**Background**

A young satellite maker needs an incremental rotary actuator: a one-axis unit that turns an antenna or a solar wing in small equal steps. Its first satellites are waiting for it, and it then needs 60 actuators a year. The maker is a precision mechanisms firm that can machine, grind, form sheet, print and cut gears, with suppliers for castings, mouldings, heat treatment, electronics and standard drive parts.

**Goals**

- Turn endlessly both ways, in steps of 0.07 degrees at most.
- Give 7.8 N m lasting and 14 N m for a minute at a time, and reach 9 degrees a second.
- Hold 0.8 N m with the power off.
- Run from 28 V on 12.5 W.
- Report the output angle at power-up, and go on working after the loss of one motor winding or one angle signal.
- Carry 5 kg at the output face during ground tests.

**Constraints**

- Mounting: six No. 6 bolts on a 64.5 mm circle, from behind a bracket with a 59 mm centring hole. The output reaches through that hole, and its face stands 23.5 mm ahead of the mounting face.
- Payload: four No. 6-32 threads on a 50.8 mm circle, with a 2.5 mm dowel on the same circle, 13 degrees from one thread.
- Connection: a flexible lead with a 15-pin size A D-sub plug.
- Room: 80 mm across, and 45 mm behind the mounting face, without the lead.
- Mass: 0.75 kg at most, with the plug.
- Environment: vacuum, with the mount at -30 to +60 °C. It must vent during ascent, keep its lubricant away from nearby optics, and survive launch vibration with the payload held by its own restraint.

The designer's answer:

**From a motor step to an output step**

A stepper moves in steps that its driver counts, and needs no servo loop. A small frameless one, 38 mm across, moves 30 degrees a step and holds 0.08 N m. The 0.07 degree limit then asks for a ratio of at least 30 / 0.07 = 429.

A 100:1 strain wave gear alone would give steps of 0.3 degrees. Planetary stages alone would reach the ratio, but the last one's backlash appears in full at the output: 0.05 mm of play at a radius of 15 mm is 0.19 degrees, about three steps. So a 4.8:1 planetary stage comes first and a 100:1 strain wave gear last. Together they give 480:1 and a step of 0.0625 degrees. The planetary stage has 0.24 mm of play in each of two meshes. At the sun's 4 mm radius and through 480:1 that is 0.014 degrees, under a quarter of a step.

In full steps the motor carries 0.707 of its holding torque. With an assumed efficiency of 60 %, 0.08 x 0.707 x 480 x 0.6 = 16.3 N m at 0.5 A, against 14. At 0.35 A it is 11.4 N m, against 7.8. The size 14 gear is rated at 7.8 N m.

**Holding without a brake**

A brake would add mass, length and a part that can jam. The motor's detent of 0.004 N m gives 0.004 x 480 x 0.6 = 1.15 N m at the output, so I leave the brake out.

**An output bearing that takes no length**

The output face is fixed at 23.5 mm ahead of the mount, so whatever lies in front of the gear pushes the motor back. A bearing pair ahead of the flexspline would start at the cup's end, 12.5 mm ahead of the mount. Wrapped round the cup, it starts at 6.1 mm. The difference of 6.4 mm would take the rear from 40.5 to 46.9 mm, past the limit of 45.

So two thin-section angular contact bearings, 41.275 by 47.625 mm, sit on a hollow spigot, and the cup turns inside it with 1.25 mm of room all round. The price is a short span. With 50 N at the output face, 15.4 mm from the rear ball row, and rows 3.97 mm apart, the front row sees 50 x 15.4 / 3.97 = 194 N.

**Titanium round the bearings**

Aluminium is light and conducts heat well, but it shrinks 13 millionths per kelvin more than bearing steel. From 20 down to -30 °C a 47.6 mm seat would close by 0.031 mm on a ring that has 0.010 mm of play. Titanium stays within about 0.004 mm. The housings, spigot, drum, retainer, hub and cover are therefore grade 2 titanium. It conducts heat poorly, and whether the windings stay cool enough is still open.

Carrier, nuts and spacers are 303 stainless steel. The planetary stage's gears are 420, hardened for wear: the sun's teeth carry only 0.057 / 0.004 / 3 = 4.7 N per planet. The rotor hub is 430, because it must carry the magnet's flux.

**Getting 14 N m out of a thin cup**

Six M3 screws on a 17 mm circle clamp drum, hub, cup and clamp ring together. At 1.3 N m each pulls about 2,170 N, so friction holds 6 x 2,170 x 0.15 x 8.5 mm = 16.6 N m. That is a thin margin over 14, so three 2.5 mm dowels back it up. With no friction at all, and all three sharing, each carries 14 / 0.0085 / 3 = 549 N, or 112 MPa in shear.

Three close-fitting dowels and a close pilot may not go together if each piece is reamed alone. Hub and drum are therefore bolted together and reamed in one pass. The hub keeps a press size of 2.48 mm, and the drum's holes are opened to 2.51. The bought cup has 2.55 mm holes, and the hub's spigot centres it. If the friction fails there, one dowel may bear before the others and take 14 / 0.0085 = 1,647 N alone. Whether dowel and boss stand that is to be worked out.

**Carrier and rotor on the same line**

The carrier runs on two 6 by 10 mm bearings inside the cup, held by the clamp ring. The rotor has a like pair in the motor housing. In each, the outer rings seat on the two sides of a 2 mm land, and a nut draws the inner rings up to a 1.95 mm spacer, for about 15 N of preload.

The planets overhang the carrier's rear bearing by 16.6 mm, so small errors grow there. With every play taken up the worst way I estimate the planets 0.12 mm off centre. Three planets on one carrier allow the play of a mesh divided by √3, so 0.18 mm would allow only 0.10. The planets' teeth are therefore thinned by 0.20 mm. With 0.04 from the sun or the ring that makes 0.24 mm, which allows 0.14. Tips of full height would leave a quarter of the 0.4 mm module to the root, only 0.10 mm, so those of sun and planets are 0.04 mm lower and leave 0.14. An Oldham coupling lets the wave generator centre itself.

**Reading the angle from the far end**

Counted steps are lost with the power, so the output needs a sensor of its own. At the front, its wires would have to cross a turning joint. Instead a 2.5 mm shaft runs from the hub through the 3 mm bores of carrier and sun to a dual potentiometer at the rear. It turns without a stop.

**Windings, lead and plug**

Each stator pole has a primary and a redundant coil. Eight motor leads, six potentiometer leads and one thermistor lead fill the 15 pins. Motor and harness leads latch on to a round terminal board, with separate plugs for each side. The wires are potted in the cover's spout, and the overbraid is banded on it. The stepper driver stays in the spacecraft.

**Sixty a year from bar**

Castings would need patterns, and their seats would still need grinding. At 60 a year the metal pieces are turned and milled from bar or plate. Most seats that must run true to each other are turned or ground in one holding, so the shapes are mostly round, with open access along the axis. The strain wave set, bearings, motor parts, potentiometer, connectors, screws and dowels are bought.

**Assembly and service**

Spigot, bearings, nut and drum are built first and set in the main housing, and the circular spline is bolted on from behind. Hub, cup and clamp ring follow while the cup is still open, then the carrier. The carrier's nut goes in from the front, through the hub, before the plug that holds the sensor shaft. Ring gear, motor, board and cover close the rear.

Three screws free the cover, and a slack loop in the harness lets it swing open. Hub and drum are replaced only as a pair.

**Check against the brief**

- Endless turning, step: met, 0.0625 degrees against 0.07.
- 7.8 and 14 N m: to be tested, with the minute at peak. By calculation the motor gives 11.4 and 16.3 N m and the hub joint holds 16.6, but that rests on the assumed efficiency of 60 % and friction of 0.15. The strain wave gear's own peak rating is still to be confirmed against 14 N m.
- 9 degrees a second: to be tested. That is 144 steps a second. A hot winding needs an estimated 26 V for full current at that speed, so a sagging rail costs torque.
- Power-off hold: met by calculation, 1.15 N m against 0.8.
- 12.5 W: missed at peak torque. The windings alone take 2 x 25 ohm x 0.5² = 12.5 W at 20 °C and about 17 W at 120 °C, and the work done at the output comes on top. At the lasting 0.35 A they take 6.1 W at 20 °C and 8.5 W at 120 °C. With 7.8 x 0.157 / 0.6 = 2.0 W for turning that is 10.6 W, so met there. My question to the buyer: may the minute at peak draw about 21 W, 17 in hot windings and 14 x 0.157 / 0.6 = 3.7 for turning at full speed? If not, the motor must change before release for one whose hot windings take at most 12.5 - 3.7 = 8.8 W at that torque, at a cost in mass. Whether it fits in the 4.5 mm left at the rear is still to be checked. The model still has the present motor.
- Angle at power-up: to be tested. A three-wire track has a gap between its ends, and the potentiometer's order must still set the two tracks' gaps apart.
- Loss of a winding or signal: met by the doubled circuits for a broken one, except in the remaining track's gap. Powered up there, the unit must first step out of the gap to read its angle. My question to the buyer: is that allowed? If not, the potentiometer must change for a sensor without gaps. A shorted winding would brake the rotor, and that is to be tested. Rotor, sensor shaft, lead, plug and thermistor are single.
- 5 kg on the ground: 194 N on the front bearing, to be confirmed against its rating. Each millimetre that the payload's centre lies ahead of the face adds 50 / 3.97 = 12.6 N.
- Interfaces: met in pattern and size, with six 3.7 mm holes on 64.5 mm, four No. 6-32 threads on 50.8 mm, the 2.5 mm dowel 13 degrees from one, the face at 23.5 mm and a DA-15P plug. A pilot of 59 mm might not enter the bracket's 59 mm hole, and at -30 °C an aluminium bracket closes on titanium by 0.04 mm, so the pilot is 58.94 mm.
- Room: met, 72.4 mm across against 80, and 40.5 mm behind the mount against 45.
- Mass: about 0.6 kg estimated against 0.75, to be weighed.
- Temperature: to be tested in vacuum. I expect the windings some 40 K over the mount at 0.35 A and 6.1 W. On a 60 °C mount they take 8.4 W and rise 40 x 8.4 / 6.1 = 55 K, to 115 °C, and the driver cuts off at 120 °C. The minute at peak may not fit in those 5 K, so the heat path from stator to lugs must be worked out before release, and improved if it falls short.
- Venting and lubricant: vents at the pilot and the cover's seam, PFPE grease, a labyrinth and a barrier film; to be tested.
- Launch vibration: to be tested.
- 60 a year: not shown yet. The methods need no dedicated moulds or dies; hours per unit and cost are to be worked out.

The weakest spot is the planet stage. Its meshes allow the planets 0.14 mm off centre, against an estimated 0.12. If that estimate is more than 0.02 mm short, a unit could bind, so free running is to be tested on every unit.

design.py (build123d, millimetres) builds the pieces and their assembly, and ends with product, the parts list, where each made piece names the folder of its shop programs. Part 1 of 2:

FILE: design.py
"""Incremental rotary actuator for spacecraft: stepper motor, planetary stage, strain wave gear, potentiometer and pigtail."""

import math

from build123d import *


INCH = 25.4
EDGE = 0.3  # lead-in chamfer of bores, pilots and shaft ends
SLIP, BODY_SLIP = 0.03, 0.08  # clearance of a slip fit, off the shaft; of what slides down a long bore
PILOT_PLAY = 0.01  # clearance of the pilots that keep the gears concentric (H6/h5)
PRESS = 0.02  # interference of a pin
BOND = 0.04  # room for adhesive in a round seat
SEAT, SEAT_PLAY = 0.006, 0.01  # the output bearings' journal stands this much over their bore (k5), their seat over their outside (H6)
SNUG = 0.004  # the miniature bearings slip on to their journals (g5), so that their rings don't swell
STANDING = (Align.CENTER, Align.CENTER, Align.MIN)

# Threads: major diameter, pitch, tap drill, clearance hole
M1_6, M2, M2_5, M3 = (1.6, 0.35, 1.25, 1.8), (2, 0.4, 1.6, 2.2), (2.5, 0.45, 2.05, 2.9), (3, 0.5, 2.5, 3.4)
UNC_6 = (3.5, INCH / 32, 2.7, 3.7)  # No. 6-32 UNC
FINE_PITCH, RELIEF_W, RELIEF_DEPTH = 0.5, 0.9, 0.35  # the lock nuts' threads and their run-outs
HOUSING_PIN_L, HUB_PIN_L, RING_PIN_L = 6, 10, 16
PIN_D, PIN_HOLE, PIN_FIT = 2.5, 2.55, 2.51  # ISO 2338 m6 dowels, pressed into one piece; the next has room for the holes' scatter, or a slip fit where both are reamed together

# Main housing: z = 0 is the mounting face of the lugs, and the output lies toward +z
LUGS, LUG_ANGLE, LUG_D, LUG_W, LUG_T = 6, 30, 72.4, 17.5, 3.2
LUG_ROOT_R, LUG_TIP_R = 1.6, 1
MOUNT_PCD, MOUNT_PIN_D, MOUNT_PIN_ANGLE = 64.5, 2, 10  # six No. 6 bolts, each between two pin holes
FLANGE_D, PILOT_D, PILOT_H = 61.6, 58.94, 0.8  # the pilot enters a 59 mm hole, also in a cold aluminium bracket
BODY_D, BODY_L = 55.6, 34.8
CABLE_ANGLE = 63  # the screw pattern inside is clocked from the cable
PAD_D, PAD_ANGLE, PAD_SPAN = 57, 97, 17
PAD_BLEND_R = 3.1  # run-out of the pad's flanks
VENT_ANGLE, VENT_PCD, VENT_MOUTH_D, VENT_MOUTH_DEPTH, VENT_D = 150, 52.8, 3, 2.5, 1.5  # it leads to the room round the circular spline
BODY_BORE, FOOT_D, FOOT_DEPTH, WEB_T = 52, 48.8, 3, 2
STACK_SCREWS, STACK_PCD, STACK_PIN_ANGLE = 6, 44, 15  # bolt circle of the size 14 circular spline
STACK_STEP = 360 / STACK_SCREWS
STACK_D, SKIRT_H = 51.8, 2  # ring gear and motor housing stand clear of the bore; a skirt centres each on the piece before it

# Output drum
Z_FACE, DRUM_L, DRUM_D, RIB_D = 23.5, 17.8, 54, 56.4
OUTPUT_ANGLE = 17
LOBES, RIBS, LOBE_SPAN, RIB_SPAN, FLUTE_R = 4, 12, 10, 6.5, 1.6
FACE_D, STEP_DEPTH, STEP_W, STEP_BLEND_R, LOBE_FLANK = 48.6, 2.9, 5.2, 1, 10
OUTPUT_PCD, OUTPUT_TAP_DEPTH, OUTPUT_CSK_D = 2 * INCH, 6.3, 4.4
DOWEL_D, DOWEL_L, DOWEL_OUT, DOWEL_LOBE, DOWEL_OFFSET = 2.5, 8, 3.5, 3, 13
DOWEL_ANGLE = DOWEL_LOBE * 360 / LOBES - DOWEL_OFFSET
INDEX_ANGLE, INDEX_FROM, INDEX_TO, INDEX_DEPTH = 226, 18.4, 23.4, 0.2
RECESS_D, RECESS_DEPTH, CENTRE_D = 26.2, 4.5, 8.5
HUB_SCREWS, HUB_PCD, HUB_SCREW_ANGLE, HUB_SCREW_L = 6, 17, 30, 12
DRUM_WEB_T, DRUM_BORE = 2.4, 10.5
HUB_DOWELS, DRUM_PIN_DEPTH, DRUM_PIN_DRILLED, HUB_PIN_OUT = 3, 1.5, 2, 1.4  # they carry the peak torque if the screws slip
RETAINER_PCD, RETAINER_SCREW_L, RETAINER_TAP_DEPTH = 52, 5, 4.5

# Bearings: bore, outside, width
MAIN_BEARING = (1.625 * INCH, 1.875 * INCH, 5 / 32 * INCH)  # thin-section angular contact pair
SHAFT_BEARING, PLANET_BEARING = (6, 10, 3), (3, 7, 3)  # MR106 and 683
BALL_PLAY = 0.01  # radial play of a bearing before it is preloaded
MAIN_BORE, MAIN_OD, MAIN_W = MAIN_BEARING
MAIN_SEAT_D = MAIN_OD + SEAT_PLAY
JOURNAL_D, SHAFT_SEAT_D, SHAFT_W = SHAFT_BEARING[0], SHAFT_BEARING[1] + BOND / 2, SHAFT_BEARING[2]
# Rotor and carrier each run on a back-to-back pair: the outer rings seat on the two sides of a land, which holds them both ways,
# and the nut draws the inner rings up to a spacer that is ground shorter than the land, to take up the play and give 15 N of preload
LAND_W, PRELOAD = 2, 0.05
SHAFT_PAIR_L = 2 * SHAFT_W + LAND_W
SHAFT_STACK_L = SHAFT_PAIR_L - PRELOAD
MAIN_INNER_LAND, MAIN_OUTER_LAND, SHAFT_INNER_LAND, SHAFT_OUTER_LAND = 43.2, 45.6, 6.9, 9  # shoulders touch one ring only

# Bearing retainer, shim, spigot and nut
SHIM_T, NIP = 0.5, 0.02  # the shim is ground to suit its bearing pair, so that the retainer nips the outer rings
RETAINER_T, RETAINER_PILOT_H, RETAINER_BORE = 1.2, 0.4, 44  # its bore is the labyrinth seal
FOOT_T, FOOT_CHAMFER, FOOT_TAP_DEPTH, FOOT_PIN_DEPTH = 6.9, 1.4, 4.9, 2.5  # the chamfer clears the retainer screws
MAIN_THREAD_D, MAIN_NUT_D, MAIN_NUT_T, NUT_SLOT_W, NUT_SLOT_DEPTH, MAIN_NUT_SLOTS = 41, 44.6, 2.2, 2, 0.6, 4

# Strain wave component set, size 14, cup type, 100:1, with an Oldham coupling in its wave generator
WAVE_RATIO = 100
SPLINE_D, SPLINE_T, SPLINE_PILOT_D, SPLINE_PILOT_H, SPLINE_BORE = 50, 6, 38, 2, 36
CUP_L, CUP_BORE, CUP_WALL, BOSS_D, BOSS_T, BOSS_BORE = 23.5, 34.7, 0.4, 23, 2.4, 11
WAVE_BORE, WAVE_HUB_D, WAVE_HUB_L, WAVE_FLAT = 8, 16, 3.8, 3.5
OLDHAM_FLOAT, OLDHAM_SLEEVE_D, OLDHAM_COLLAR_D, OLDHAM_COLLAR_T = 0.2, 11, 14, 1  # the cam floats this far each way, and centres itself in the mesh
OLDHAM_T, TENON_W, TENON_H, OLDHAM_PLAY = 1.5, 3, 1.2, 0.03
CUP_ROOM_D, CUP_ROOM = 39, 1.4  # free room behind the cup's rim: the set asks for 38 by 1, and the stack may err by 0.35
SPLINE_SCREW_L, STACK_SCREW_L, SET_SCREW_L = 12, 14, 4

# Output hub, clamp ring and sensor shaft
HUB_D, HUB_SPIGOT_L = 22.5, 5  # one spigot centres both the cup's boss and the clamp ring
CLAMP_T, CLAMP_TUBE_D, CLAMP_L = 4, 12.6, 10.9
PLUG_THREAD_D, PLUG_THREAD_L, PLUG_HEAD_T = 8, 3, 1.3  # the carrier's nut goes in through the hub before this plug closes it
SENSOR_D, SENSOR_END_D, SENSOR_END_L, SHAFT_BORE = 2.5, 2, 3.5, 3
SHAFT_THREAD_D, SHAFT_NUT_D, SHAFT_NUT_T = 5, 7.2, 2.4

# Planetary stage, 4.8:1
MODULE, PRESSURE_ANGLE, BACKLASH = 0.4, 20, 0.04
PLANET_BACKLASH = 0.2  # the planets' teeth are thinner, so that both meshes keep play when the overhung carrier stands off centre
TIP_H = 0.9  # height of the sun's and planets' teeth over the pitch circle, in modules: lower than usual, to keep their tips off the roots
SUN_TEETH, PLANET_TEETH, PLANETS = 20, 28, 3
RING_TEETH = SUN_TEETH + 2 * PLANET_TEETH
ORBIT_R = MODULE * (SUN_TEETH + PLANET_TEETH) / 2
PLANET_RATIO = 1 + RING_TEETH / SUN_TEETH
CARRIER_D, CARRIER_T, CARRIER_COLLAR_D, CARRIER_COLLAR_H, CARRIER_BOSS_H = 26, 2.3, 10, 0.5, 0.4
PLANET_LIP_T, PLANET_LIP_D, PIN_HEAD_D, PIN_HEAD_T = 0.4, 6.2, 4.2, 0.5
RING_T, RING_RELIEF_D, RING_RELIEF_DEPTH, RING_POCKET_D, RING_POCKET_DEPTH = 7.2, 33, 2.9, 5.9, 3.5
SUN_W, ROTOR_FLAT = 3.7, 2.55

# Stepper motor: 30 degree steps, so that the output moves 0.0625 degrees a step
STATOR_D, STATOR_BORE, STATOR_L, STATOR_POLES, COIL_D, COIL_H = 38, 22.6, 8, 8, 34, 1.5
MAGNET_D, MAGNET_BORE = 22, 18.6
MOTOR_L, MOTOR_FLANGE_T, MOTOR_WALL_T, MOTOR_TUBE_D, COIL_ROOM_D = 13, 3, 1.2, 12.4, 34.8
# The stator stands on the flange between six posts: it is bonded to them, keyed by a dowel, and shut in by the cover's bosses
POST_W, POST_TAP_DEPTH, STATOR_BOND, STATOR_LEAD_IN, STATOR_END_PLAY = 6.5, 5.5, 0.1, 0.5, 0.1
KEY_L, KEY_R, KEY_ANGLE = 8, 19.5, 45
ROTOR_BORE, ROTOR_WEB_T, ROTOR_LIP_D, ROTOR_LIP_T, ROTOR_RECESS_D, SPACER_T = 13.2, 2.3, 20.5, 0.5, 10, 0.6

# Terminal board and potentiometer
BOARD_D, BOARD_T, BOARD_BORE, BOARD_SCREW_L = 49.5, 1, 9, 5
LEAD_NOTCH_W, LEAD_NOTCH_R = 7, 18.5
POT_D, POT_T, POT_ROTOR_D = 17, 3, 6
POT_HUB_D, POT_HUB_L, POT_HUB_GAP, POT_SCREW_L = 7, 3, 0.1, 2  # its set screw stands behind the housing's rim, where a key reaches it
SOCKET_R, SOCKET_L, SOCKET_H, SOCKET_PITCH, PLUG_IN, PLUG_OUT = 9.8, 4.3, 2.4, INCH / 40, 3, 1.5  # keyed nano-strip connectors
LATCH_T, LATCH_H, LATCH_GAP, BARB, BARB_L = 0.3, 1.2, 0.05, 0.35, 0.8
# The primary and the redundant side have plugs of their own. Ways count from the outside; the thermistor's are blank on the redundant side
HARNESS_WAYS, MOTOR_WAYS, WIRE_D = 8, 6, 0.6
HARNESS_Y, LEAD_ANGLES = (-4.4, 4.4), (240, 120)
HARNESS_USED, MOTOR_USED = (range(HARNESS_WAYS), range(HARNESS_WAYS - 1)), (range(MOTOR_WAYS), (0, 1, 4, 5))
LOOP_R, LOOP_DEPTH, LOOP_TAPER = 2.2, 6, 0.08  # the harness dips between two posts: slack to swing the cover open
LOOP_NOTCH_W, LOOP_NOTCH_Y = 17.2, 1.8  # it runs into the notch of the nearest boss

# Rear cover and cable
COVER_T, COVER_RIM_H, COVER_RIM_BORE, COVER_BOSS_D, COVER_BOSS_R, COVER_GAP_W = 1.5, 1.2, 50.2, 7, 21.2, 6
COVER_SCREW_L, COVER_CBORE_D, COVER_CBORE_DEPTH = 8, 5, 3
COVER_SEAM = 0.2  # the cover seats on the motor's posts alone; the seam vents the motor
CAP_D, CAP_BORE, CAP_DEPTH = 20, 17.8, 4.3  # over the potentiometer
# The wires are potted in the spout, and a band clamps the overbraid on it, behind a bead
SPOUT_R, SPOUT_D, SPOUT_BORE, SPOUT_L, BEAD_D, BEAD_L = 24, 7, 5.2, 4, 7.5, 0.7
BRAID_T, BRAID_SQUEEZE, BRAID_RAMP, BAND_T, BAND_W, BAND_AT = 0.3, 0.08, 0.4, 0.25, 1.9, 0.8
CABLE_D, CABLE_CORES, BOOT_D, BOOT_ANGLE = 7.6, 15, 9.2, 105
CABLE_BEND_R, CABLE_BEND, BOOT_BEND, BOOT_FOOT_L = 25, 75, 65, 5  # the bend behind the cover, of over three cable diameters
BOOT_BORE = 7.9  # shrunk tight on band and bead

# Plug and hood: x = 0 is the back of the plug's flange, and it mates toward +x
DSUB_FLANGE, DSUB_SHELL, DSUB_SCREWS = (39.1, 12.5, 0.9), (25.3, 8.4, 6), 33.3  # IEC 60807-3, size A, 15 pins
DSUB_PITCH, DSUB_ROWS, DSUB_PIN_D, DSUB_WALL, DSUB_BACK_L, DSUB_CUP_L = 2.74, 2.84, 1, 0.4, 4.5, 3
HOOD_L, HOOD_W, HOOD_H, HOOD_WALL, HOOD_EDGE_R = 36, 28.4, 13.6, 1.4, 1
EAR_SPAN, EAR_TOP_L, EAR_L, EAR_BACK_H, LIP_W, LIP_L = 41, 5.6, 9, 4, 22, 1.9
HUMP_R, HUMP_L, PANEL_SIZE, PANEL_X = 9, 12, (15, 20, 0.2), -9.5
HOOD_SCREW_X, HOOD_SCREW_Y, HOOD_NOTCH_W, HOOD_NOTCH_DEPTH, HOOD_SCREW_L = -21.3, 11, 6.2, 2.8, 8
SADDLE_X, SADDLE_W, SADDLE_SPAN, SADDLE_T, SADDLE_GAP, SADDLE_EAR_T, SADDLE_SCREW_Y = -39.8, 6.4, 23, 1, 1, 2.6, 8.5
TANG_T, TANG_W, TANG_PLAY = 1.2, 16, 0.05  # each saddle reaches through the hood's end wall and hooks behind it
SLEEVE_D, SLEEVE_FROM, SLEEVE_L = 9, -53, 22
GRIP_D = SLEEVE_D - 0.3  # the saddles squeeze the sleeve
SADDLE_D = SLEEVE_D + 2 * SADDLE_T
JACK_D, JACK_L, JACK_HEAD, CLIP_T, CLIP_W = 2.8, 12.7, (4.8, 2.2), 0.8, 5  # No. 4-40 UNC

# Stations along the axis, from the mounting face
Z_DRUM = Z_FACE - DRUM_L
Z_RECESS = Z_FACE - RECESS_DEPTH
Z_MAIN_BEARING = Z_DRUM + RETAINER_PILOT_H
Z_MAIN_NUT = Z_MAIN_BEARING + 2 * MAIN_W
Z_SPLINE = -FOOT_DEPTH - WEB_T
Z_RING = Z_SPLINE - SPLINE_T
Z_HUB = Z_RING + CUP_L
Z_CLAMP = Z_HUB - BOSS_T
Z_CARRIER_BEARING = Z_CLAMP - CLAMP_L
Z_CARRIER_NUT = Z_CARRIER_BEARING + SHAFT_STACK_L
Z_SENSOR = Z_CARRIER_BEARING + SHAFT_PAIR_L + SHAFT_NUT_T + 2 * EDGE
Z_PLANET = Z_RING - CARRIER_COLLAR_H - CARRIER_T - CARRIER_BOSS_H
Z_MOTOR = Z_RING - RING_T
Z_ROTOR_WEB = Z_MOTOR - SHAFT_STACK_L - SPACER_T
Z_STATOR = Z_MOTOR - MOTOR_FLANGE_T
Z_COVER_POST = Z_STATOR - STATOR_L - STATOR_END_PLAY
Z_BOARD = Z_MOTOR - MOTOR_L
Z_POT = Z_BOARD - BOARD_T
Z_COVER = -BODY_L - COVER_SEAM

ROLL = -11
TILT = math.degrees(math.atan((LUG_D - BODY_D) / 2 / (COVER_T - Z_COVER - LUG_T)))
AXIS_HEIGHT = LUG_D / 2 * math.cos(math.radians(TILT)) + LUG_T * math.sin(math.radians(TILT))
CABLE_LOW, CABLE_LOW_HEADING = (42.4, 55, 7), (0.57, -0.73, -0.37)
CABLE_AT, CABLE_HEADING = (59, 23.2, 5.3), (0.56, -0.82, 0.07)
HOOD_AT, HOOD_YAW, HOOD_PITCH, HOOD_ROLL = (105, -36.6, 12.9), -52, -6.4, 9

# Turned contours: corners (diameter, z) or (diameter, z, chamfer), the outside and then the inside, each toward +z
HOUSING = (
    [(PAD_D, -BODY_L), (PAD_D, -LUG_T), (LUG_D, -LUG_T), (LUG_D, 0), (PILOT_D, 0), (PILOT_D, PILOT_H, EDGE)],
    [(BODY_BORE, -BODY_L, EDGE), (BODY_BORE, Z_SPLINE), (SPLINE_PILOT_D, Z_SPLINE, EDGE), (SPLINE_PILOT_D, -FOOT_DEPTH),
     (FOOT_D, -FOOT_DEPTH), (FOOT_D, PILOT_H, EDGE)],
)
DRUM_SHOULDER, DRUM_FLOOR = Z_MAIN_NUT + SHIM_T - NIP - Z_DRUM, Z_RECESS - Z_DRUM
DRUM_CEILING = DRUM_FLOOR - DRUM_WEB_T
DRUM = (
    [(RIB_D, 0), (RIB_D, DRUM_L)],
    [(MAIN_SEAT_D, 0, EDGE), (MAIN_SEAT_D, DRUM_SHOULDER), (MAIN_OUTER_LAND, DRUM_SHOULDER), (MAIN_OUTER_LAND, DRUM_CEILING),
     (DRUM_BORE, DRUM_CEILING, EDGE), (DRUM_BORE, DRUM_FLOOR), (RECESS_D, DRUM_FLOOR), (RECESS_D, DRUM_L, EDGE / 2)],
)
RETAINER = (
    [(RIB_D, -RETAINER_T), (RIB_D, 0), (MAIN_OD - SLIP, 0), (MAIN_OD - SLIP, RETAINER_PILOT_H, EDGE / 2)],
    [(RETAINER_BORE, -RETAINER_T), (RETAINER_BORE, 0), (MAIN_OUTER_LAND, 0), (MAIN_OUTER_LAND, RETAINER_PILOT_H)],
)
SHIM = ([(MAIN_OD - BODY_SLIP, 0), (MAIN_OD - BODY_SLIP, SHIM_T)], [(MAIN_OUTER_LAND, 0), (MAIN_OUTER_LAND, SHIM_T)])
SPIGOT_SHOULDER, SPIGOT_THREAD = Z_MAIN_BEARING + FOOT_DEPTH, Z_MAIN_NUT + FOOT_DEPTH
SPIGOT_L, SPIGOT_RELIEF = SPIGOT_THREAD + MAIN_NUT_T, SPIGOT_THREAD - RELIEF_W
SPIGOT = (
    [(FOOT_D - PILOT_PLAY, 0, EDGE), (FOOT_D - PILOT_PLAY, FOOT_T, FOOT_CHAMFER), (MAIN_INNER_LAND, FOOT_T), (MAIN_INNER_LAND, SPIGOT_SHOULDER),
     (MAIN_BORE + SEAT, SPIGOT_SHOULDER), (MAIN_BORE + SEAT, SPIGOT_RELIEF - EDGE), (MAIN_THREAD_D, SPIGOT_RELIEF), (MAIN_THREAD_D, SPIGOT_L, EDGE)],
    [(SPLINE_PILOT_D, 0, EDGE), (SPLINE_PILOT_D, SPIGOT_L, EDGE)],
)
MAIN_NUT = ([(MAIN_NUT_D, 0, EDGE), (MAIN_NUT_D, MAIN_NUT_T, EDGE)], [(MAIN_THREAD_D, 0), (MAIN_THREAD_D, MAIN_NUT_T)])
SHAFT_NUT = ([(SHAFT_NUT_D, 0, EDGE / 3), (SHAFT_NUT_D, SHAFT_NUT_T, EDGE)], [(SHAFT_THREAD_D, 0), (SHAFT_THREAD_D, SHAFT_NUT_T)])
HUB_T = Z_RECESS - DRUM_WEB_T - Z_HUB
HUB_SPIGOT_D, HUB_PILOT_D = BOSS_BORE - PILOT_PLAY, DRUM_BORE - PILOT_PLAY
HUB_THREAD, HUB_LEDGE = Z_SENSOR - Z_HUB, Z_SENSOR - Z_HUB + PLUG_THREAD_L
HUB = (
    [(HUB_SPIGOT_D, -HUB_SPIGOT_L, EDGE), (HUB_SPIGOT_D, 0), (HUB_D, 0, EDGE), (HUB_D, HUB_T, EDGE), (HUB_PILOT_D, HUB_T), (HUB_PILOT_D, HUB_T + DRUM_WEB_T, EDGE)],
    [(CENTRE_D, -HUB_SPIGOT_L), (CENTRE_D, HUB_THREAD), (PLUG_THREAD_D, HUB_THREAD), (PLUG_THREAD_D, HUB_LEDGE), (CENTRE_D, HUB_LEDGE), (CENTRE_D, HUB_T + DRUM_WEB_T, EDGE)],
)
PLUG_L = PLUG_THREAD_L + PLUG_HEAD_T
PLUG = (
    [(PLUG_THREAD_D, 0, EDGE), (PLUG_THREAD_D, PLUG_THREAD_L), (CENTRE_D - SLIP, PLUG_THREAD_L), (CENTRE_D - SLIP, PLUG_L, EDGE / 2)],
    [(SENSOR_END_D, 0), (SENSOR_END_D, PLUG_L)],
)


def pair_seats(z):
    """The two seats of a bearing pair and the land between them, from z on."""
    land, end = z + SHAFT_W, z + SHAFT_PAIR_L
    return [(SHAFT_SEAT_D, z, EDGE), (SHAFT_SEAT_D, land), (SHAFT_OUTER_LAND, land), (SHAFT_OUTER_LAND, land + LAND_W), (SHAFT_SEAT_D, land + LAND_W), (SHAFT_SEAT_D, end, EDGE)]


CLAMP = (
    [(CLAMP_TUBE_D, -CLAMP_L, EDGE), (CLAMP_TUBE_D, -CLAMP_T), (HUB_D, -CLAMP_T, EDGE), (HUB_D, 0, EDGE)],
    [*pair_seats(-CLAMP_L), (BOSS_BORE, SHAFT_PAIR_L - CLAMP_L), (BOSS_BORE, 0, EDGE)],
)
SENSOR_L = Z_SENSOR - Z_POT + POT_T + POT_HUB_GAP + POT_HUB_L
SENSOR = ([(SENSOR_D, -SENSOR_L, EDGE), (SENSOR_D, 0), (SENSOR_END_D + PRESS, 0), (SENSOR_END_D + PRESS, SENSOR_END_L, EDGE)], [(0, -SENSOR_L), (0, SENSOR_END_L)])
CARRIER_BACK, CARRIER_HUB_L, CARRIER_SHOULDER = Z_PLANET - Z_RING, SPLINE_T + WAVE_HUB_L, Z_CARRIER_BEARING - Z_RING
CARRIER_RELIEF, CARRIER_L = CARRIER_SHOULDER + SHAFT_PAIR_L - EDGE, CARRIER_SHOULDER + SHAFT_PAIR_L + SHAFT_NUT_T + EDGE
CARRIER = (
    [(CARRIER_D, CARRIER_BACK), (CARRIER_D, -CARRIER_COLLAR_H, EDGE), (CARRIER_COLLAR_D, -CARRIER_COLLAR_H), (CARRIER_COLLAR_D, 0), (WAVE_BORE - SLIP, 0),
     (WAVE_BORE - SLIP, CARRIER_HUB_L, EDGE), (SHAFT_INNER_LAND, CARRIER_HUB_L), (SHAFT_INNER_LAND, CARRIER_SHOULDER), (JOURNAL_D - SNUG, CARRIER_SHOULDER),
     (JOURNAL_D - SNUG, CARRIER_RELIEF, EDGE), (SHAFT_THREAD_D, CARRIER_RELIEF), (SHAFT_THREAD_D, CARRIER_L, EDGE)],
    [(SHAFT_BORE, CARRIER_BACK), (SHAFT_BORE, CARRIER_L)],
)
PLANET_D, PLANET_W, PLANET_SEAT_D = MODULE * (PLANET_TEETH + 2 * TIP_H), PLANET_BEARING[2] + PLANET_LIP_T, PLANET_BEARING[1] + BOND / 2
PLANET = (
    [(PLANET_D, 0), (PLANET_D, PLANET_W)],
    [(PLANET_SEAT_D, 0, EDGE), (PLANET_SEAT_D, PLANET_BEARING[2]), (PLANET_LIP_D, PLANET_BEARING[2]), (PLANET_LIP_D, PLANET_W)],
)
PLANET_PIN_L = PLANET_BEARING[2] + CARRIER_BOSS_H + CARRIER_T
PLANET_PIN = (
    [(PLANET_BEARING[0] - SNUG, -PLANET_PIN_L, EDGE), (PLANET_BEARING[0] - SNUG, 0), (PIN_HEAD_D, 0), (PIN_HEAD_D, PIN_HEAD_T)],
    [(0, -PLANET_PIN_L), (0, PIN_HEAD_T)],
)
PLANET_PIN_HOLE = PLANET_BEARING[0] - PRESS
RING_BORE = MODULE * (RING_TEETH - 1.75)
SKIRT_BORE, RING_STEP = SPLINE_D + PILOT_PLAY, RING_T - SKIRT_H - EDGE
RING = (
    [(STACK_D, -SKIRT_H, EDGE / 2), (STACK_D, RING_STEP, EDGE), (SPLINE_D, RING_STEP), (SPLINE_D, RING_T, EDGE)],
    [(SKIRT_BORE, -SKIRT_H, EDGE), (SKIRT_BORE, 0), (CUP_ROOM_D, 0), (CUP_ROOM_D, CUP_ROOM), (RING_RELIEF_D, CUP_ROOM, EDGE),
     (RING_RELIEF_D, RING_RELIEF_DEPTH), (RING_BORE, RING_RELIEF_DEPTH), (RING_BORE, RING_T)],
)
SUN_D, SUN_FRONT = MODULE * (SUN_TEETH + 2 * TIP_H), Z_MOTOR - Z_PLANET
SUN_HUB_SEAT = Z_MOTOR - Z_ROTOR_WEB
SUN_RELIEF, SUN_L = SUN_HUB_SEAT + ROTOR_WEB_T - EDGE, SUN_HUB_SEAT + ROTOR_WEB_T + SHAFT_NUT_T + EDGE
SUN = (
    [(SUN_D, SUN_FRONT), (SUN_D, SUN_FRONT + SUN_W), (SHAFT_INNER_LAND, SUN_FRONT + SUN_W), (SHAFT_INNER_LAND, 0), (JOURNAL_D - SNUG, 0),
     (JOURNAL_D - SNUG, SHAFT_STACK_L - EDGE), (JOURNAL_D - SLIP, SHAFT_STACK_L), (JOURNAL_D - SLIP, SUN_RELIEF, EDGE), (SHAFT_THREAD_D, SUN_RELIEF), (SHAFT_THREAD_D, SUN_L, EDGE)],
    [(SHAFT_BORE, SUN_FRONT), (SHAFT_BORE, SUN_L)],
)
SPACER_D, PRELOAD_T, PRELOAD_BORE = SHAFT_INNER_LAND + EDGE, LAND_W - PRELOAD, JOURNAL_D + SLIP
SPACER = ([(SPACER_D, 0), (SPACER_D, SPACER_T)], [(JOURNAL_D, 0), (JOURNAL_D, SPACER_T)])
PRELOAD_SPACER = ([(SPACER_D, 0), (SPACER_D, PRELOAD_T)], [(PRELOAD_BORE, 0), (PRELOAD_BORE, PRELOAD_T)])
ROTOR_FRONT = Z_ROTOR_WEB - Z_STATOR
ROTOR_LIP, ROTOR_BACK = ROTOR_FRONT + STATOR_L, ROTOR_FRONT + STATOR_L + ROTOR_LIP_T
ROTOR = (
    [(MAGNET_BORE - BOND, ROTOR_FRONT, EDGE), (MAGNET_BORE - BOND, ROTOR_LIP), (ROTOR_LIP_D, ROTOR_LIP), (ROTOR_LIP_D, ROTOR_BACK)],
    [(ROTOR_BORE, ROTOR_FRONT, EDGE), (ROTOR_BORE, 0), (2 * ROTOR_FLAT, 0), (2 * ROTOR_FLAT, ROTOR_WEB_T), (ROTOR_RECESS_D, ROTOR_WEB_T), (ROTOR_RECESS_D, ROTOR_BACK)],
)
STATOR_SEAT_D, COVER_POST_H = STATOR_D + STATOR_BOND, Z_MOTOR - Z_COVER_POST
MOTOR = (
    [(STACK_D, -SKIRT_H, EDGE / 2), (STACK_D, MOTOR_L, EDGE)],
    [(SKIRT_BORE, -SKIRT_H, EDGE), (SKIRT_BORE, 0), *pair_seats(0), (STATOR_SEAT_D, SHAFT_PAIR_L), (STATOR_SEAT_D, MOTOR_L, STATOR_LEAD_IN)],
)
COVER_BOSS_H = Z_COVER_POST - Z_COVER
BEAD_AT = SPOUT_L - BEAD_L
SPOUT = (
    [(SPOUT_D, 0), (SPOUT_D, BEAD_AT), (BEAD_D, BEAD_AT), (BEAD_D, SPOUT_L)],
    [(0, 0), (0, SPOUT_L)],
)
SPOUT_HOLE = (
    [(SPOUT_BORE + 2 * EDGE, -COVER_T), (SPOUT_BORE, EDGE - COVER_T), (SPOUT_BORE, SPOUT_L - EDGE), (SPOUT_BORE + 2 * EDGE, SPOUT_L)],
    [(0, -COVER_T), (0, SPOUT_L)],
)

# Hole patterns
POST_ANGLES = [STACK_STEP * (k + 0.5) for k in range(STACK_SCREWS)]


def polar(radius, angle):
    return radius * math.cos(math.radians(angle)), radius * math.sin(math.radians(angle))


def bolt_circle(pcd, count, first=0):
    return [polar(pcd / 2, first + k * 360 / count) for k in range(count)]


MOUNT_HOLES = bolt_circle(MOUNT_PCD, LUGS, LUG_ANGLE)
MOUNT_PIN_HOLES = [hole for side in (-1, 1) for hole in bolt_circle(MOUNT_PCD, LUGS, LUG_ANGLE + side * MOUNT_PIN_ANGLE)]
WEB_HOLES = bolt_circle(STACK_PCD, STACK_SCREWS, CABLE_ANGLE + STACK_STEP / 2)
WEB_PIN, VENT = polar(STACK_PCD / 2, CABLE_ANGLE + STACK_PIN_ANGLE), polar(VENT_PCD / 2, VENT_ANGLE)
OUTPUT_HOLES, DOWEL_HOLE = bolt_circle(OUTPUT_PCD, LOBES), polar(OUTPUT_PCD / 2, DOWEL_ANGLE)
RETAINER_HOLES = bolt_circle(RETAINER_PCD, RIBS)
HUB_HOLES, HUB_PINS = bolt_circle(HUB_PCD, HUB_SCREWS, HUB_SCREW_ANGLE), bolt_circle(HUB_PCD, HUB_DOWELS)
STACK_HOLES, (SPLINE_PIN, STACK_PIN) = bolt_circle(STACK_PCD, STACK_SCREWS), bolt_circle(STACK_PCD, 2, -STACK_PIN_ANGLE)
PLANET_HOLES = bolt_circle(2 * ORBIT_R, PLANETS)
HOOD_HOLES = [(HOOD_SCREW_X, side * HOOD_SCREW_Y) for side in (-1, 1)]
POST_HOLES = [polar(STACK_PCD / 2, angle) for angle in POST_ANGLES]
COVER_ANGLES, COVER_HOLES, BOARD_HOLES = POST_ANGLES[0::2], POST_HOLES[0::2], POST_HOLES[1::2]
KEY_HOLE = polar(KEY_R, KEY_ANGLE)
BUNDLE = [((k % 3 - 1) * (WIRE_D + 0.1), (k // 3 - 2) * (WIRE_D + 0.1)) for k in range(CABLE_CORES)]


def chamfered(contour):
    """The outside and the inside of a turned contour as (diameter, z), with their chamfers worked in."""
    outside, inside = contour
    loop = outside + inside[::-1]
    corners = []
    for before, (d, z, *chamfer), after in zip(loop[-1:] + loop, loop, loop[1:] + loop):
        ways = [Vector((other[0] - d) / 2, other[1] - z).normalized() * chamfer[0] for other in (before, after) if chamfer]
        corners.append([(d + 2 * way.X, z + way.Y) for way in ways] or [(d, z)])
    return sum(corners[: len(outside)], []), sum(corners[len(outside) :], [])[::-1]


def half_section(contour):
    outside, inside = chamfered(contour)
    with BuildSketch(Plane.XZ) as section:
        Polygon(*[(d / 2, z) for d, z in outside + inside[::-1]], align=None)
    return section.sketch


def ring_section(bore, outside, z0, z1, chamfer=0):
    edge = (chamfer,) if chamfer else ()
    return half_section(([(outside, z0, *edge), (outside, z1, *edge)], [(bore, z0), (bore, z1)]))


def drill_depth(thread, tap_depth):
    """A blind tapped hole is drilled two pitches deeper than its thread."""
    return round(tap_depth + 2 * thread[1], 1)


def spaced(holes, z, facing=1):
    """Places for holes that enter at height z, from above (1) or from below (-1)."""
    return [Location((x, y, z), (0 if facing > 0 else 180, 0, 0)) for x, y in holes]


def run_out(outside, root, radius):
    """The angle over which a blend of that radius climbs from the root diameter to the outside diameter."""
    centre = root / 2 + radius
    return math.degrees(math.acos((centre**2 + (outside / 2) ** 2 - radius**2) / (centre * outside)))


def arc_slots(root, radius, spans):
    """Round-ended slots that follow the root diameter; spans: the angles of their ends' centres."""
    with BuildSketch() as slots:
        for start, end in spans:
            SlotArc(CenterArc((0, 0), root / 2 + radius, start, end - start, mode=Mode.PRIVATE), 2 * radius)
    return slots.sketch


def flute_spans():
    """Between the drum's ribs. Every third rib is a lobe, and the lobe with the dowel is wider."""
    blend = run_out(RIB_D, DRUM_D, FLUTE_R)
    lands = []
    for k in range(RIBS + 1):
        angle, half = k * 360 / RIBS, (RIB_SPAN if k % (RIBS // LOBES) else LOBE_SPAN) / 2
        lands.append((DOWEL_ANGLE - RIB_SPAN / 2 if angle == DOWEL_ANGLE + DOWEL_OFFSET else angle - half, angle + half))
    return [(before[1] + blend, after[0] - blend) for before, after in zip(lands, lands[1:])]


def step_spans():
    """The four steps that leave the output face standing as a disc with lobes."""
    margin = LOBE_FLANK + math.degrees(STEP_W / (FACE_D + STEP_W))
    wider = DOWEL_OFFSET - LOBE_FLANK + RIB_SPAN
    return [(k * 360 / LOBES + margin, (k + 1) * 360 / LOBES - margin - wider * (k + 1 == DOWEL_LOBE)) for k in range(LOBES)]


def drum_outline():
    flutes = [arc_slots(DRUM_D, FLUTE_R, [span]) for span in flute_spans()]
    with BuildSketch() as outline:
        Circle(RIB_D / 2)
        add(flutes, mode=Mode.SUBTRACT)
    return outline.sketch


def body_outline(pad_angle):
    """The motor end of the housing: round, with a low pad along it."""
    free = PAD_SPAN / 2 + run_out(PAD_D, BODY_D, PAD_BLEND_R)
    flanks = arc_slots(BODY_D, PAD_BLEND_R, [(pad_angle + free, pad_angle + 90), (pad_angle - 90, pad_angle - free)])
    with BuildSketch() as outline:
        with PolarLocations(0, 1, pad_angle):
            Rectangle(PAD_D, PAD_D / 2, align=(Align.MIN, Align.CENTER))
        Circle(PAD_D / 2, mode=Mode.INTERSECT)
        Circle(BODY_D / 2)
        add(flanks, mode=Mode.SUBTRACT)
    return outline.sketch


def corners_on(sketch, diameter):
    """The corners that lie on a circle, without the circle's own seam."""
    straight = [vertex.center() for edge in sketch.edges().filter_by(GeomType.LINE) for vertex in edge.vertices()]
    return [v for v in sketch.vertices() if abs(v.center().length - diameter / 2) < 0.01 and any((v.center() - p).length < 0.01 for p in straight)]


def flange_outline():
    with BuildSketch() as outline:
        with PolarLocations(LUG_D / 2, LUGS, LUG_ANGLE):
            Rectangle(LUG_D - BODY_D, LUG_W)
        Circle(LUG_D / 2, mode=Mode.INTERSECT)
        Circle(FLANGE_D / 2)
        fillet(corners_on(outline, FLANGE_D), LUG_ROOT_R)
        fillet(corners_on(outline, LUG_D), LUG_TIP_R)
    return outline.sketch


def posts(angles):
    """The posts round the stator that carry the board and the cover."""
    with BuildSketch() as outline:
        with Locations([Location(polar(STACK_PCD / 2, angle), angle) for angle in angles]):
            Rectangle(2 * POST_W, POST_W)
    return outline.sketch


def tooth_corners(teeth, thickness, inner, outer, first):
    """For each tooth, three points up one involute flank and three down the other."""
    pitch_r = MODULE * teeth / 2
    base_r = pitch_r * math.cos(math.radians(PRESSURE_ANGLE))

    def involute(radius):
        angle = math.acos(min(base_r / radius, 1))
        return math.tan(angle) - angle

    flank = [(r, math.degrees(thickness / 2 / pitch_r + involute(pitch_r) - involute(r))) for r in (inner, pitch_r, outer)]
    tooth = [(r, -half) for r, half in flank] + flank[::-1]
    return [[polar(r, first + k * 360 / teeth + half) for r, half in tooth] for k in range(teeth)]


def spur_teeth(teeth, backlash):
    return tooth_corners(teeth, math.pi * MODULE / 2 - backlash, MODULE * (teeth / 2 - 1.25), MODULE * (teeth / 2 + TIP_H), 0)


def ring_gaps():
    return tooth_corners(RING_TEETH, math.pi * MODULE / 2 + BACKLASH, RING_BORE / 2, MODULE * (RING_TEETH / 2 + 1.25), 180 / RING_TEETH)


def gear_outline(teeth):
    edges = []
    for tooth, following in zip(teeth, teeth[1:] + teeth):
        edges += [ThreePointArc(*tooth[:3], mode=Mode.PRIVATE), RadiusArc(tooth[2], tooth[3], -math.hypot(*tooth[2]), mode=Mode.PRIVATE)]
        edges += [ThreePointArc(*tooth[3:], mode=Mode.PRIVATE), RadiusArc(tooth[5], following[0], -math.hypot(*tooth[5]), mode=Mode.PRIVATE)]
    with BuildSketch() as outline:
        make_face([edge.edge() for edge in edges])
    return outline.sketch


def d_outline(diameter, flat):
    """A round with one flat, toward +x."""
    with BuildSketch() as outline:
        Circle(diameter / 2)
        with Locations((flat, 0)):
            Rectangle(diameter, diameter, align=(Align.MIN, Align.CENTER), mode=Mode.SUBTRACT)
    return outline.sketch


def make_main_housing():
    flange, body = flange_outline(), body_outline(PAD_ANGLE)
    with BuildPart() as part:
        extrude(flange, -LUG_T)
        chamfer(part.edges().group_by(Axis.Z)[-1], EDGE)
        extrude(body, -BODY_L)
        chamfer(part.edges().group_by(Axis.Z)[0], EDGE)
        revolve(half_section(([(PILOT_D, 0), HOUSING[0][-1]], [(0, 0), (0, PILOT_H)])), Axis.Z)
        revolve(half_section((chamfered(HOUSING)[1], [(0, -BODY_L), (0, PILOT_H)])), Axis.Z, mode=Mode.SUBTRACT)
        with Locations(spaced(MOUNT_HOLES, 0)):
            Hole(UNC_6[3] / 2, LUG_T)
        with Locations(spaced(MOUNT_PIN_HOLES, 0)):
            Hole(MOUNT_PIN_D / 2, LUG_T)
        with Locations(spaced(WEB_HOLES, -FOOT_DEPTH)):
            Hole(M3[3] / 2, WEB_T)
        with Locations(spaced([WEB_PIN], -FOOT_DEPTH)):
            Hole((PIN_D - PRESS) / 2, WEB_T)
        with Locations(spaced([VENT], PILOT_H)):
            CounterBoreHole(VENT_D / 2, VENT_MOUTH_D / 2, VENT_MOUTH_DEPTH, PILOT_H - Z_SPLINE + VENT_D)
    return part.part


def make_output_drum():
    outline, steps = drum_outline(), arc_slots(FACE_D, STEP_W / 2, step_spans())
    with BuildPart() as part:
        extrude(outline, DRUM_L)
        revolve(half_section((chamfered(DRUM)[1], [(0, 0), (0, DRUM_L)])), Axis.Z, mode=Mode.SUBTRACT)
        with BuildPart(mode=Mode.SUBTRACT) as step:
            extrude(Plane.XY.offset(DRUM_L - STEP_DEPTH) * steps, 2 * STEP_DEPTH)
            fillet(step.edges().group_by(Axis.Z)[0], STEP_BLEND_R)
        with Locations(spaced(OUTPUT_HOLES, DRUM_L)):
            CounterSinkHole(UNC_6[0] / 2, OUTPUT_CSK_D / 2, OUTPUT_TAP_DEPTH, 90)
            Hole(UNC_6[2] / 2, drill_depth(UNC_6, OUTPUT_TAP_DEPTH))
        with Locations(spaced([DOWEL_HOLE], DRUM_L)):
            Hole((DOWEL_D - PRESS) / 2, DOWEL_L - DOWEL_OUT)
            Hole((DOWEL_D - 0.2) / 2, DOWEL_L - DOWEL_OUT + 0.6)
        with Locations(spaced(HUB_HOLES, DRUM_FLOOR)):
            Hole(M3[3] / 2, DRUM_WEB_T)
        with Locations(spaced(HUB_PINS, DRUM_CEILING, -1)):
            Hole(PIN_FIT / 2, DRUM_PIN_DEPTH)
            Hole((PIN_D - 0.2) / 2, DRUM_PIN_DRILLED)
        with Locations(spaced(RETAINER_HOLES, 0, -1)):
            Hole(M1_6[0] / 2, RETAINER_TAP_DEPTH)
            Hole(M1_6[2] / 2, drill_depth(M1_6, RETAINER_TAP_DEPTH))
        with BuildSketch(Plane((*polar(INDEX_FROM, INDEX_ANGLE), DRUM_L), x_dir=(0, 0, 1), z_dir=polar(1, INDEX_ANGLE))):
            RegularPolygon(INDEX_DEPTH, 4)
        extrude(amount=INDEX_TO - INDEX_FROM, mode=Mode.SUBTRACT)
    return part.part


def make_bearing_retainer():
    outline = drum_outline()
    with BuildPart() as part:
        extrude(outline, -RETAINER_T)
        revolve(half_section((RETAINER[0][-2:], [(0, 0), (0, RETAINER_PILOT_H)])), Axis.Z)
        revolve(half_section((RETAINER[1], [(0, -RETAINER_T), (0, RETAINER_PILOT_H)])), Axis.Z, mode=Mode.SUBTRACT)
        with Locations(spaced(RETAINER_HOLES, 0)):
            Hole(M1_6[3] / 2, RETAINER_T)
    return part.part


def make_bearing_shim():
    with BuildPart() as part:
        revolve(half_section(SHIM), Axis.Z)
    return part.part


def thread_relief(diameter, z):
    return ring_section(diameter - 2 * RELIEF_DEPTH, diameter + 1, z, z + RELIEF_W)


def make_bearing_spigot():
    with BuildPart() as part:
        revolve(half_section(SPIGOT), Axis.Z)
        revolve(thread_relief(MAIN_THREAD_D, SPIGOT_RELIEF), Axis.Z, mode=Mode.SUBTRACT)
        with Locations(spaced(WEB_HOLES, 0, -1)):
            Hole(M3[0] / 2, FOOT_TAP_DEPTH)
            Hole(M3[2] / 2, drill_depth(M3, FOOT_TAP_DEPTH))
        with Locations(spaced([WEB_PIN], 0, -1)):
            Hole(PIN_HOLE / 2, FOOT_PIN_DEPTH)
    return part.part


def slotted_nut(contour, slots):
    diameter, thickness = contour[0][-1][:2]
    with BuildPart() as part:
        revolve(half_section(contour), Axis.Z)
        with BuildSketch(Plane.XY.offset(thickness)):
            with PolarLocations(diameter / 2, slots):
                Rectangle(diameter, NUT_SLOT_W)
        extrude(amount=-NUT_SLOT_DEPTH, mode=Mode.SUBTRACT)
    return part.part


def make_bearing_nut():
    return slotted_nut(MAIN_NUT, MAIN_NUT_SLOTS)


def make_shaft_nut():
    return slotted_nut(SHAFT_NUT, 2)


def make_output_hub():
    with BuildPart() as part:
        revolve(half_section(HUB), Axis.Z)
        with Locations(spaced(HUB_HOLES, HUB_T)):
            Hole(M3[3] / 2, HUB_T)
        with Locations(spaced(HUB_PINS, HUB_T)):
            Hole((PIN_D - PRESS) / 2, HUB_T)
    return part.part


def make_clamp_ring():
    with BuildPart() as part:
        revolve(half_section(CLAMP), Axis.Z)
        with Locations(spaced(HUB_HOLES, 0)):
            Hole(M3[0] / 2, CLAMP_T)
        with Locations(spaced(HUB_PINS, 0)):
            Hole(PIN_HOLE / 2, CLAMP_T)
    return part.part


def make_hub_plug():
    with BuildPart() as part:
        add(slotted_nut(PLUG, 2))
        revolve(thread_relief(PLUG_THREAD_D, PLUG_THREAD_L - RELIEF_W), Axis.Z, mode=Mode.SUBTRACT)
    return part.part


def make_sensor_shaft():
    with BuildPart() as part:
        revolve(half_section(SENSOR), Axis.Z)
    return part.part


def make_planet_carrier():
    with BuildPart() as part:
        revolve(half_section(CARRIER), Axis.Z)
        revolve(thread_relief(SHAFT_THREAD_D, CARRIER_RELIEF), Axis.Z, mode=Mode.SUBTRACT)
        with BuildSketch(Plane.XY.offset(CARRIER_BACK)):
            Circle(CARRIER_D / 2)
            with Locations(PLANET_HOLES):
                Circle(PIN_HEAD_D / 2, mode=Mode.SUBTRACT)
        extrude(amount=CARRIER_BOSS_H, mode=Mode.SUBTRACT)
        with Locations(spaced(PLANET_HOLES, CARRIER_BACK, -1)):
            Hole(PLANET_PIN_HOLE / 2, -CARRIER_BACK)
        with Locations((WAVE_FLAT, 0, SPLINE_T)):
            Box(WAVE_BORE, WAVE_BORE, WAVE_HUB_L, align=(Align.MIN, Align.CENTER, Align.MIN), mode=Mode.SUBTRACT)
    return part.part


def make_planet_gear():
    teeth = gear_outline(spur_teeth(PLANET_TEETH, PLANET_BACKLASH))
    with BuildPart() as part:
        extrude(teeth, PLANET_W)
        revolve(half_section((chamfered(PLANET)[1], [(0, 0), (0, PLANET_W)])), Axis.Z, mode=Mode.SUBTRACT)
    return part.part


def make_planet_pin():
    with BuildPart() as part:
        revolve(half_section(PLANET_PIN), Axis.Z)
    return part.part


def make_ring_gear():
    gaps = gear_outline(ring_gaps())
    with BuildPart() as part:
        revolve(half_section((RING[0], [*RING[1][:-2], (0, RING_RELIEF_DEPTH), (0, RING_T)])), Axis.Z)
        with Locations(spaced(POST_HOLES, 0, -1)):
            Hole(RING_POCKET_D / 2, RING_POCKET_DEPTH)
        with Locations(spaced(STACK_HOLES, RING_T)):
            Hole(M3[3] / 2, RING_T)
        with Locations(spaced([STACK_PIN], RING_T)):
            Hole(PIN_HOLE / 2, RING_T)
        extrude(gaps, RING_T, mode=Mode.SUBTRACT)
    return part.part


def make_sun_shaft():
    teeth = Plane.XY.offset(SUN_FRONT) * gear_outline(spur_teeth(SUN_TEETH, BACKLASH))
    with BuildPart() as part:
        revolve(half_section((SUN[0][2:], [(0, SUN_FRONT + SUN_W), (0, SUN_L)])), Axis.Z)
        extrude(teeth, SUN_W)
        revolve(thread_relief(SHAFT_THREAD_D, SUN_RELIEF), Axis.Z, mode=Mode.SUBTRACT)
        Hole(SHAFT_BORE / 2)
        with Locations((ROTOR_FLAT - SLIP / 2, 0, SUN_HUB_SEAT - EDGE)):
            Box(JOURNAL_D, JOURNAL_D, SUN_L, align=(Align.MIN, Align.CENTER, Align.MIN), mode=Mode.SUBTRACT)
    return part.part


def make_rotor_spacer():
    with BuildPart() as part:
        revolve(half_section(SPACER), Axis.Z)
    return part.part


def make_preload_spacer():
    with BuildPart() as part:
        revolve(half_section(PRELOAD_SPACER), Axis.Z)
    return part.part


def make_rotor_hub():
    bore = d_outline(JOURNAL_D, ROTOR_FLAT)
    with BuildPart() as part:
        revolve(half_section((ROTOR[0], [*ROTOR[1][:2], (0, 0), (0, ROTOR_WEB_T), *ROTOR[1][-2:]])), Axis.Z)
        extrude(bore, ROTOR_WEB_T, mode=Mode.SUBTRACT)
    return part.part

def make_motor_housing():
    all_posts, cover_posts = posts(POST_ANGLES), posts(COVER_ANGLES)
    with BuildPart() as part:
        revolve(half_section(MOTOR), Axis.Z)
        revolve(ring_section(MOTOR_TUBE_D, STATOR_SEAT_D, MOTOR_FLANGE_T, SHAFT_PAIR_L), Axis.Z, mode=Mode.SUBTRACT)
        revolve(ring_section(MOTOR_TUBE_D, COIL_ROOM_D, MOTOR_WALL_T, MOTOR_FLANGE_T), Axis.Z, mode=Mode.SUBTRACT)
        with BuildSketch(Plane.XY.offset(MOTOR_FLANGE_T)):
            Circle(BODY_BORE / 2)
            Circle(COIL_ROOM_D / 2, mode=Mode.SUBTRACT)
            add(all_posts, mode=Mode.SUBTRACT)
        extrude(amount=MOTOR_L, mode=Mode.SUBTRACT)
        extrude(Plane.XY.offset(COVER_POST_H) * cover_posts, MOTOR_L, mode=Mode.SUBTRACT)
        for holes, d in ((STACK_HOLES, M3[3]), ([STACK_PIN], PIN_HOLE), ([KEY_HOLE], PIN_D - PRESS)):
            with Locations(spaced(holes, MOTOR_FLANGE_T)):
                Hole(d / 2, MOTOR_FLANGE_T)
        for holes, thread, top in ((COVER_HOLES, M2_5, COVER_POST_H), (BOARD_HOLES, M2, MOTOR_L)):
            with Locations(spaced(holes, top)):
                Hole(thread[0] / 2, POST_TAP_DEPTH)
                Hole(thread[2] / 2, drill_depth(thread, POST_TAP_DEPTH))
    return part.part


def board_outline():
    with BuildSketch() as outline:
        Circle(BOARD_D / 2)
        Circle(BOARD_BORE / 2, mode=Mode.SUBTRACT)
        with PolarLocations(BOARD_D / 2, len(COVER_ANGLES), COVER_ANGLES[0]):
            SlotCenterToCenter(BOARD_D - 2 * COVER_BOSS_R, COVER_BOSS_D + 1, mode=Mode.SUBTRACT)
        with Locations([Location(polar(BOARD_D / 2, angle), angle) for angle in LEAD_ANGLES]):
            RectangleRounded(BOARD_D - 2 * LEAD_NOTCH_R, LEAD_NOTCH_W, 1, mode=Mode.SUBTRACT)
        with Locations((BOARD_D / 2, LOOP_NOTCH_Y)):
            RectangleRounded(BOARD_D - 2 * LEAD_NOTCH_R, LOOP_NOTCH_W, 1, mode=Mode.SUBTRACT)
    return outline.sketch


def make_terminal_board():
    outline = board_outline()
    with BuildPart() as part:
        extrude(outline, BOARD_T)
        with Locations(spaced(BOARD_HOLES, BOARD_T)):
            Hole(M2[3] / 2, BOARD_T)
    return part.part


def cover_bosses():
    with BuildSketch() as bosses:
        with PolarLocations(BODY_BORE / 2, len(COVER_ANGLES), COVER_ANGLES[0]):
            SlotCenterToCenter(BODY_BORE - 2 * COVER_BOSS_R, COVER_BOSS_D)
        Circle((BODY_BORE - BODY_SLIP) / 2, mode=Mode.INTERSECT)
    return bosses.sketch


def cover_pocket():
    """The room inside the cover's rim, between its three bosses."""
    bosses = cover_bosses()
    with BuildSketch() as pocket:
        Circle(COVER_RIM_BORE / 2)
        add(bosses, mode=Mode.SUBTRACT)
        fillet(corners_on(pocket, COVER_RIM_BORE), FLUTE_R)
    return pocket.sketch


def make_rear_cover():
    outline, bosses, pocket = body_outline(CABLE_ANGLE - PAD_ANGLE), cover_bosses(), cover_pocket()
    with BuildPart() as part:
        extrude(bosses, -COVER_BOSS_H)
        with BuildSketch():
            Circle((BODY_BORE - BODY_SLIP) / 2)
            add(pocket, mode=Mode.SUBTRACT)
            with Locations((SPOUT_R, 0)):
                Rectangle(SPOUT_D, COVER_GAP_W, mode=Mode.SUBTRACT)
        extrude(amount=-COVER_RIM_H)
        extrude(outline, COVER_T)
        revolve(ring_section(0, CAP_D, COVER_T, COVER_T + SPOUT_L), Axis.Z)
        revolve(ring_section(0, CAP_BORE, 0, CAP_DEPTH), Axis.Z, mode=Mode.SUBTRACT)
        spout = Pos(SPOUT_R, 0, COVER_T)
        revolve(spout * half_section(SPOUT), Axis.Z.located(spout))
        revolve(spout * half_section(SPOUT_HOLE), Axis.Z.located(spout), mode=Mode.SUBTRACT)
        with Locations(spaced(COVER_HOLES, COVER_T)):
            CounterBoreHole(M2_5[3] / 2, COVER_CBORE_D / 2, COVER_CBORE_DEPTH, COVER_T + COVER_BOSS_H)
    return part.part


# Bought parts


def cap_screw(thread, length):
    """ISO 4762."""
    d = thread[0]
    head_d, key = {1.6: (3, 1.5), 2: (3.8, 1.5), 2.5: (4.5, 2), 3: (5.5, 2.5)}[d]
    with BuildPart() as part:
        revolve(half_section(([(d, -length, 0.12 * d), (d, 0), (head_d, 0), (head_d, d, 0.08 * d)], [(0, -length), (0, d)])), Axis.Z)
        with BuildSketch(Plane.XY.offset(d)):
            RegularPolygon(key / 2, 6, major_radius=False)
        extrude(amount=-0.55 * d, mode=Mode.SUBTRACT)
    return part.part


def pan_screw(d, length, head_d, head_h, slots):
    with BuildPart() as part:
        Cylinder(head_d / 2, head_h, align=STANDING)
        fillet(part.edges().sort_by(Axis.Z)[-1], 0.5 * head_h)
        revolve(ring_section(0, d, -length, 0), Axis.Z)
        with BuildSketch(Plane.XY.offset(head_h)):
            for k in range(slots):
                Rectangle(head_d * (1.2 if slots == 1 else 0.55), 0.25 * d, rotation=90 * k)
        extrude(amount=-0.5 * head_h, mode=Mode.SUBTRACT)
    return part.part


def set_screw(thread, length):
    """ISO 4026."""
    d = thread[0]
    with BuildPart() as part:
        revolve(half_section(([(d, -length, 0.12 * d), (d, 0)], [(0, -length), (0, 0)])), Axis.Z)
        with BuildSketch():
            RegularPolygon({2: 0.9, 3: 1.5}[d] / 2, 6, major_radius=False)
        extrude(amount=-0.4 * length, mode=Mode.SUBTRACT)
    return part.part


def dowel(d, length):
    """ISO 2338."""
    with BuildPart() as part:
        revolve(ring_section(0, d, 0, length, d / 10), Axis.Z)
    return part.part


def inner_ring(bore, outside, width):
    land = bore + 0.33 * (outside - bore)
    with BuildPart() as part:
        revolve(half_section(([(land, 0), (land, width)], [(bore, 0, 0.15), (bore, width, 0.15)])), Axis.Z)
    return part.part


def outer_ring(bore, outside, width):
    """With its balls, cage and shields."""
    land, balls = bore + 0.68 * (outside - bore), bore + 0.33 * (outside - bore) + BALL_PLAY
    inside = [(land, 0), (land, 0.3), (balls, 0.3), (balls, width - 0.3), (land, width - 0.3), (land, width)]
    with BuildPart() as part:
        revolve(half_section(([(outside, 0, 0.15), (outside, width, 0.15)], inside)), Axis.Z)
    return part.part


def make_circular_spline():
    outside = [(SPLINE_PILOT_D - PILOT_PLAY, -SPLINE_PILOT_H, EDGE), (SPLINE_PILOT_D - PILOT_PLAY, 0), (SPLINE_D, 0, EDGE), (SPLINE_D, SPLINE_T, EDGE)]
    with BuildPart() as part:
        revolve(half_section((outside, [(SPLINE_BORE, -SPLINE_PILOT_H), (SPLINE_BORE, SPLINE_T)])), Axis.Z)
        for holes, d in ((STACK_HOLES, M3[0]), (POST_HOLES, M3[3]), ([SPLINE_PIN], PIN_D + SLIP), ([STACK_PIN], PIN_D - PRESS)):
            with Locations(spaced(holes, SPLINE_T)):
                Hole(d / 2, SPLINE_T)
    return part.part


def make_flexspline():
    cup_d, teeth_d, floor = CUP_BORE + 2 * CUP_WALL, SPLINE_BORE - 0.1, CUP_L - BOSS_T
    outside = [(teeth_d, 0), (teeth_d, SPLINE_T), (cup_d, SPLINE_T + 1), (cup_d, floor + CUP_WALL, 0.8), (BOSS_D, floor + CUP_WALL), (BOSS_D, CUP_L)]
    with BuildPart() as part:
        revolve(half_section((outside, [(CUP_BORE, 0), (CUP_BORE, floor, 0.6), (BOSS_BORE, floor, EDGE), (BOSS_BORE, CUP_L, EDGE)])), Axis.Z)
        for holes, d in ((HUB_HOLES, M3[3]), (HUB_PINS, PIN_HOLE)):
            with Locations(spaced(holes, CUP_L)):
                Hole(d / 2, BOSS_T)
    return part.part


def make_wave_generator():
    """The cam with its ball bearing; a slot across its recess takes the Oldham disc's tenons."""
    bore, recess_d, floor = OLDHAM_SLEEVE_D + 2 * OLDHAM_FLOAT, WAVE_HUB_D + 4 * OLDHAM_FLOAT, SPLINE_T - OLDHAM_T
    inside = [(recess_d, 0), (recess_d, OLDHAM_COLLAR_T), (bore, OLDHAM_COLLAR_T), (bore, floor), (recess_d, floor), (recess_d, SPLINE_T)]
    with BuildPart() as part:
        revolve(half_section(([(CUP_BORE - 0.1, 0, EDGE), (CUP_BORE - 0.1, SPLINE_T, EDGE)], inside)), Axis.Z)
        for z in (0, SPLINE_T):
            with BuildSketch(Plane.XY.offset(z)):
                Circle(CUP_BORE / 2 - 1.2)
                Ellipse(CUP_BORE / 2 - 4, CUP_BORE / 2 - 4.4, mode=Mode.SUBTRACT)
            extrude(amount=1, both=True, mode=Mode.SUBTRACT)
        with BuildSketch(Plane.XY.offset(floor)):
            Rectangle(WAVE_HUB_D + 2 * OLDHAM_FLOAT, TENON_W)
        extrude(amount=-TENON_H, mode=Mode.SUBTRACT)
    return part.part


def make_oldham_disc():
    """Its tenons slide along x in the cam and along y in the hub."""
    back, front = SPLINE_T - OLDHAM_T + OLDHAM_PLAY, SPLINE_T - OLDHAM_PLAY
    with BuildPart() as part:
        revolve(ring_section(0, WAVE_HUB_D, back, front), Axis.Z)
        for z, turn, way in ((back, 0, -1), (front, 90, 1)):
            with BuildSketch(Plane.XY.offset(z)):
                Rectangle(WAVE_HUB_D - 2 * OLDHAM_FLOAT, TENON_W - OLDHAM_PLAY, rotation=turn)
            extrude(amount=way * TENON_H)
        Hole(OLDHAM_SLEEVE_D / 2 + OLDHAM_FLOAT)
    return part.part
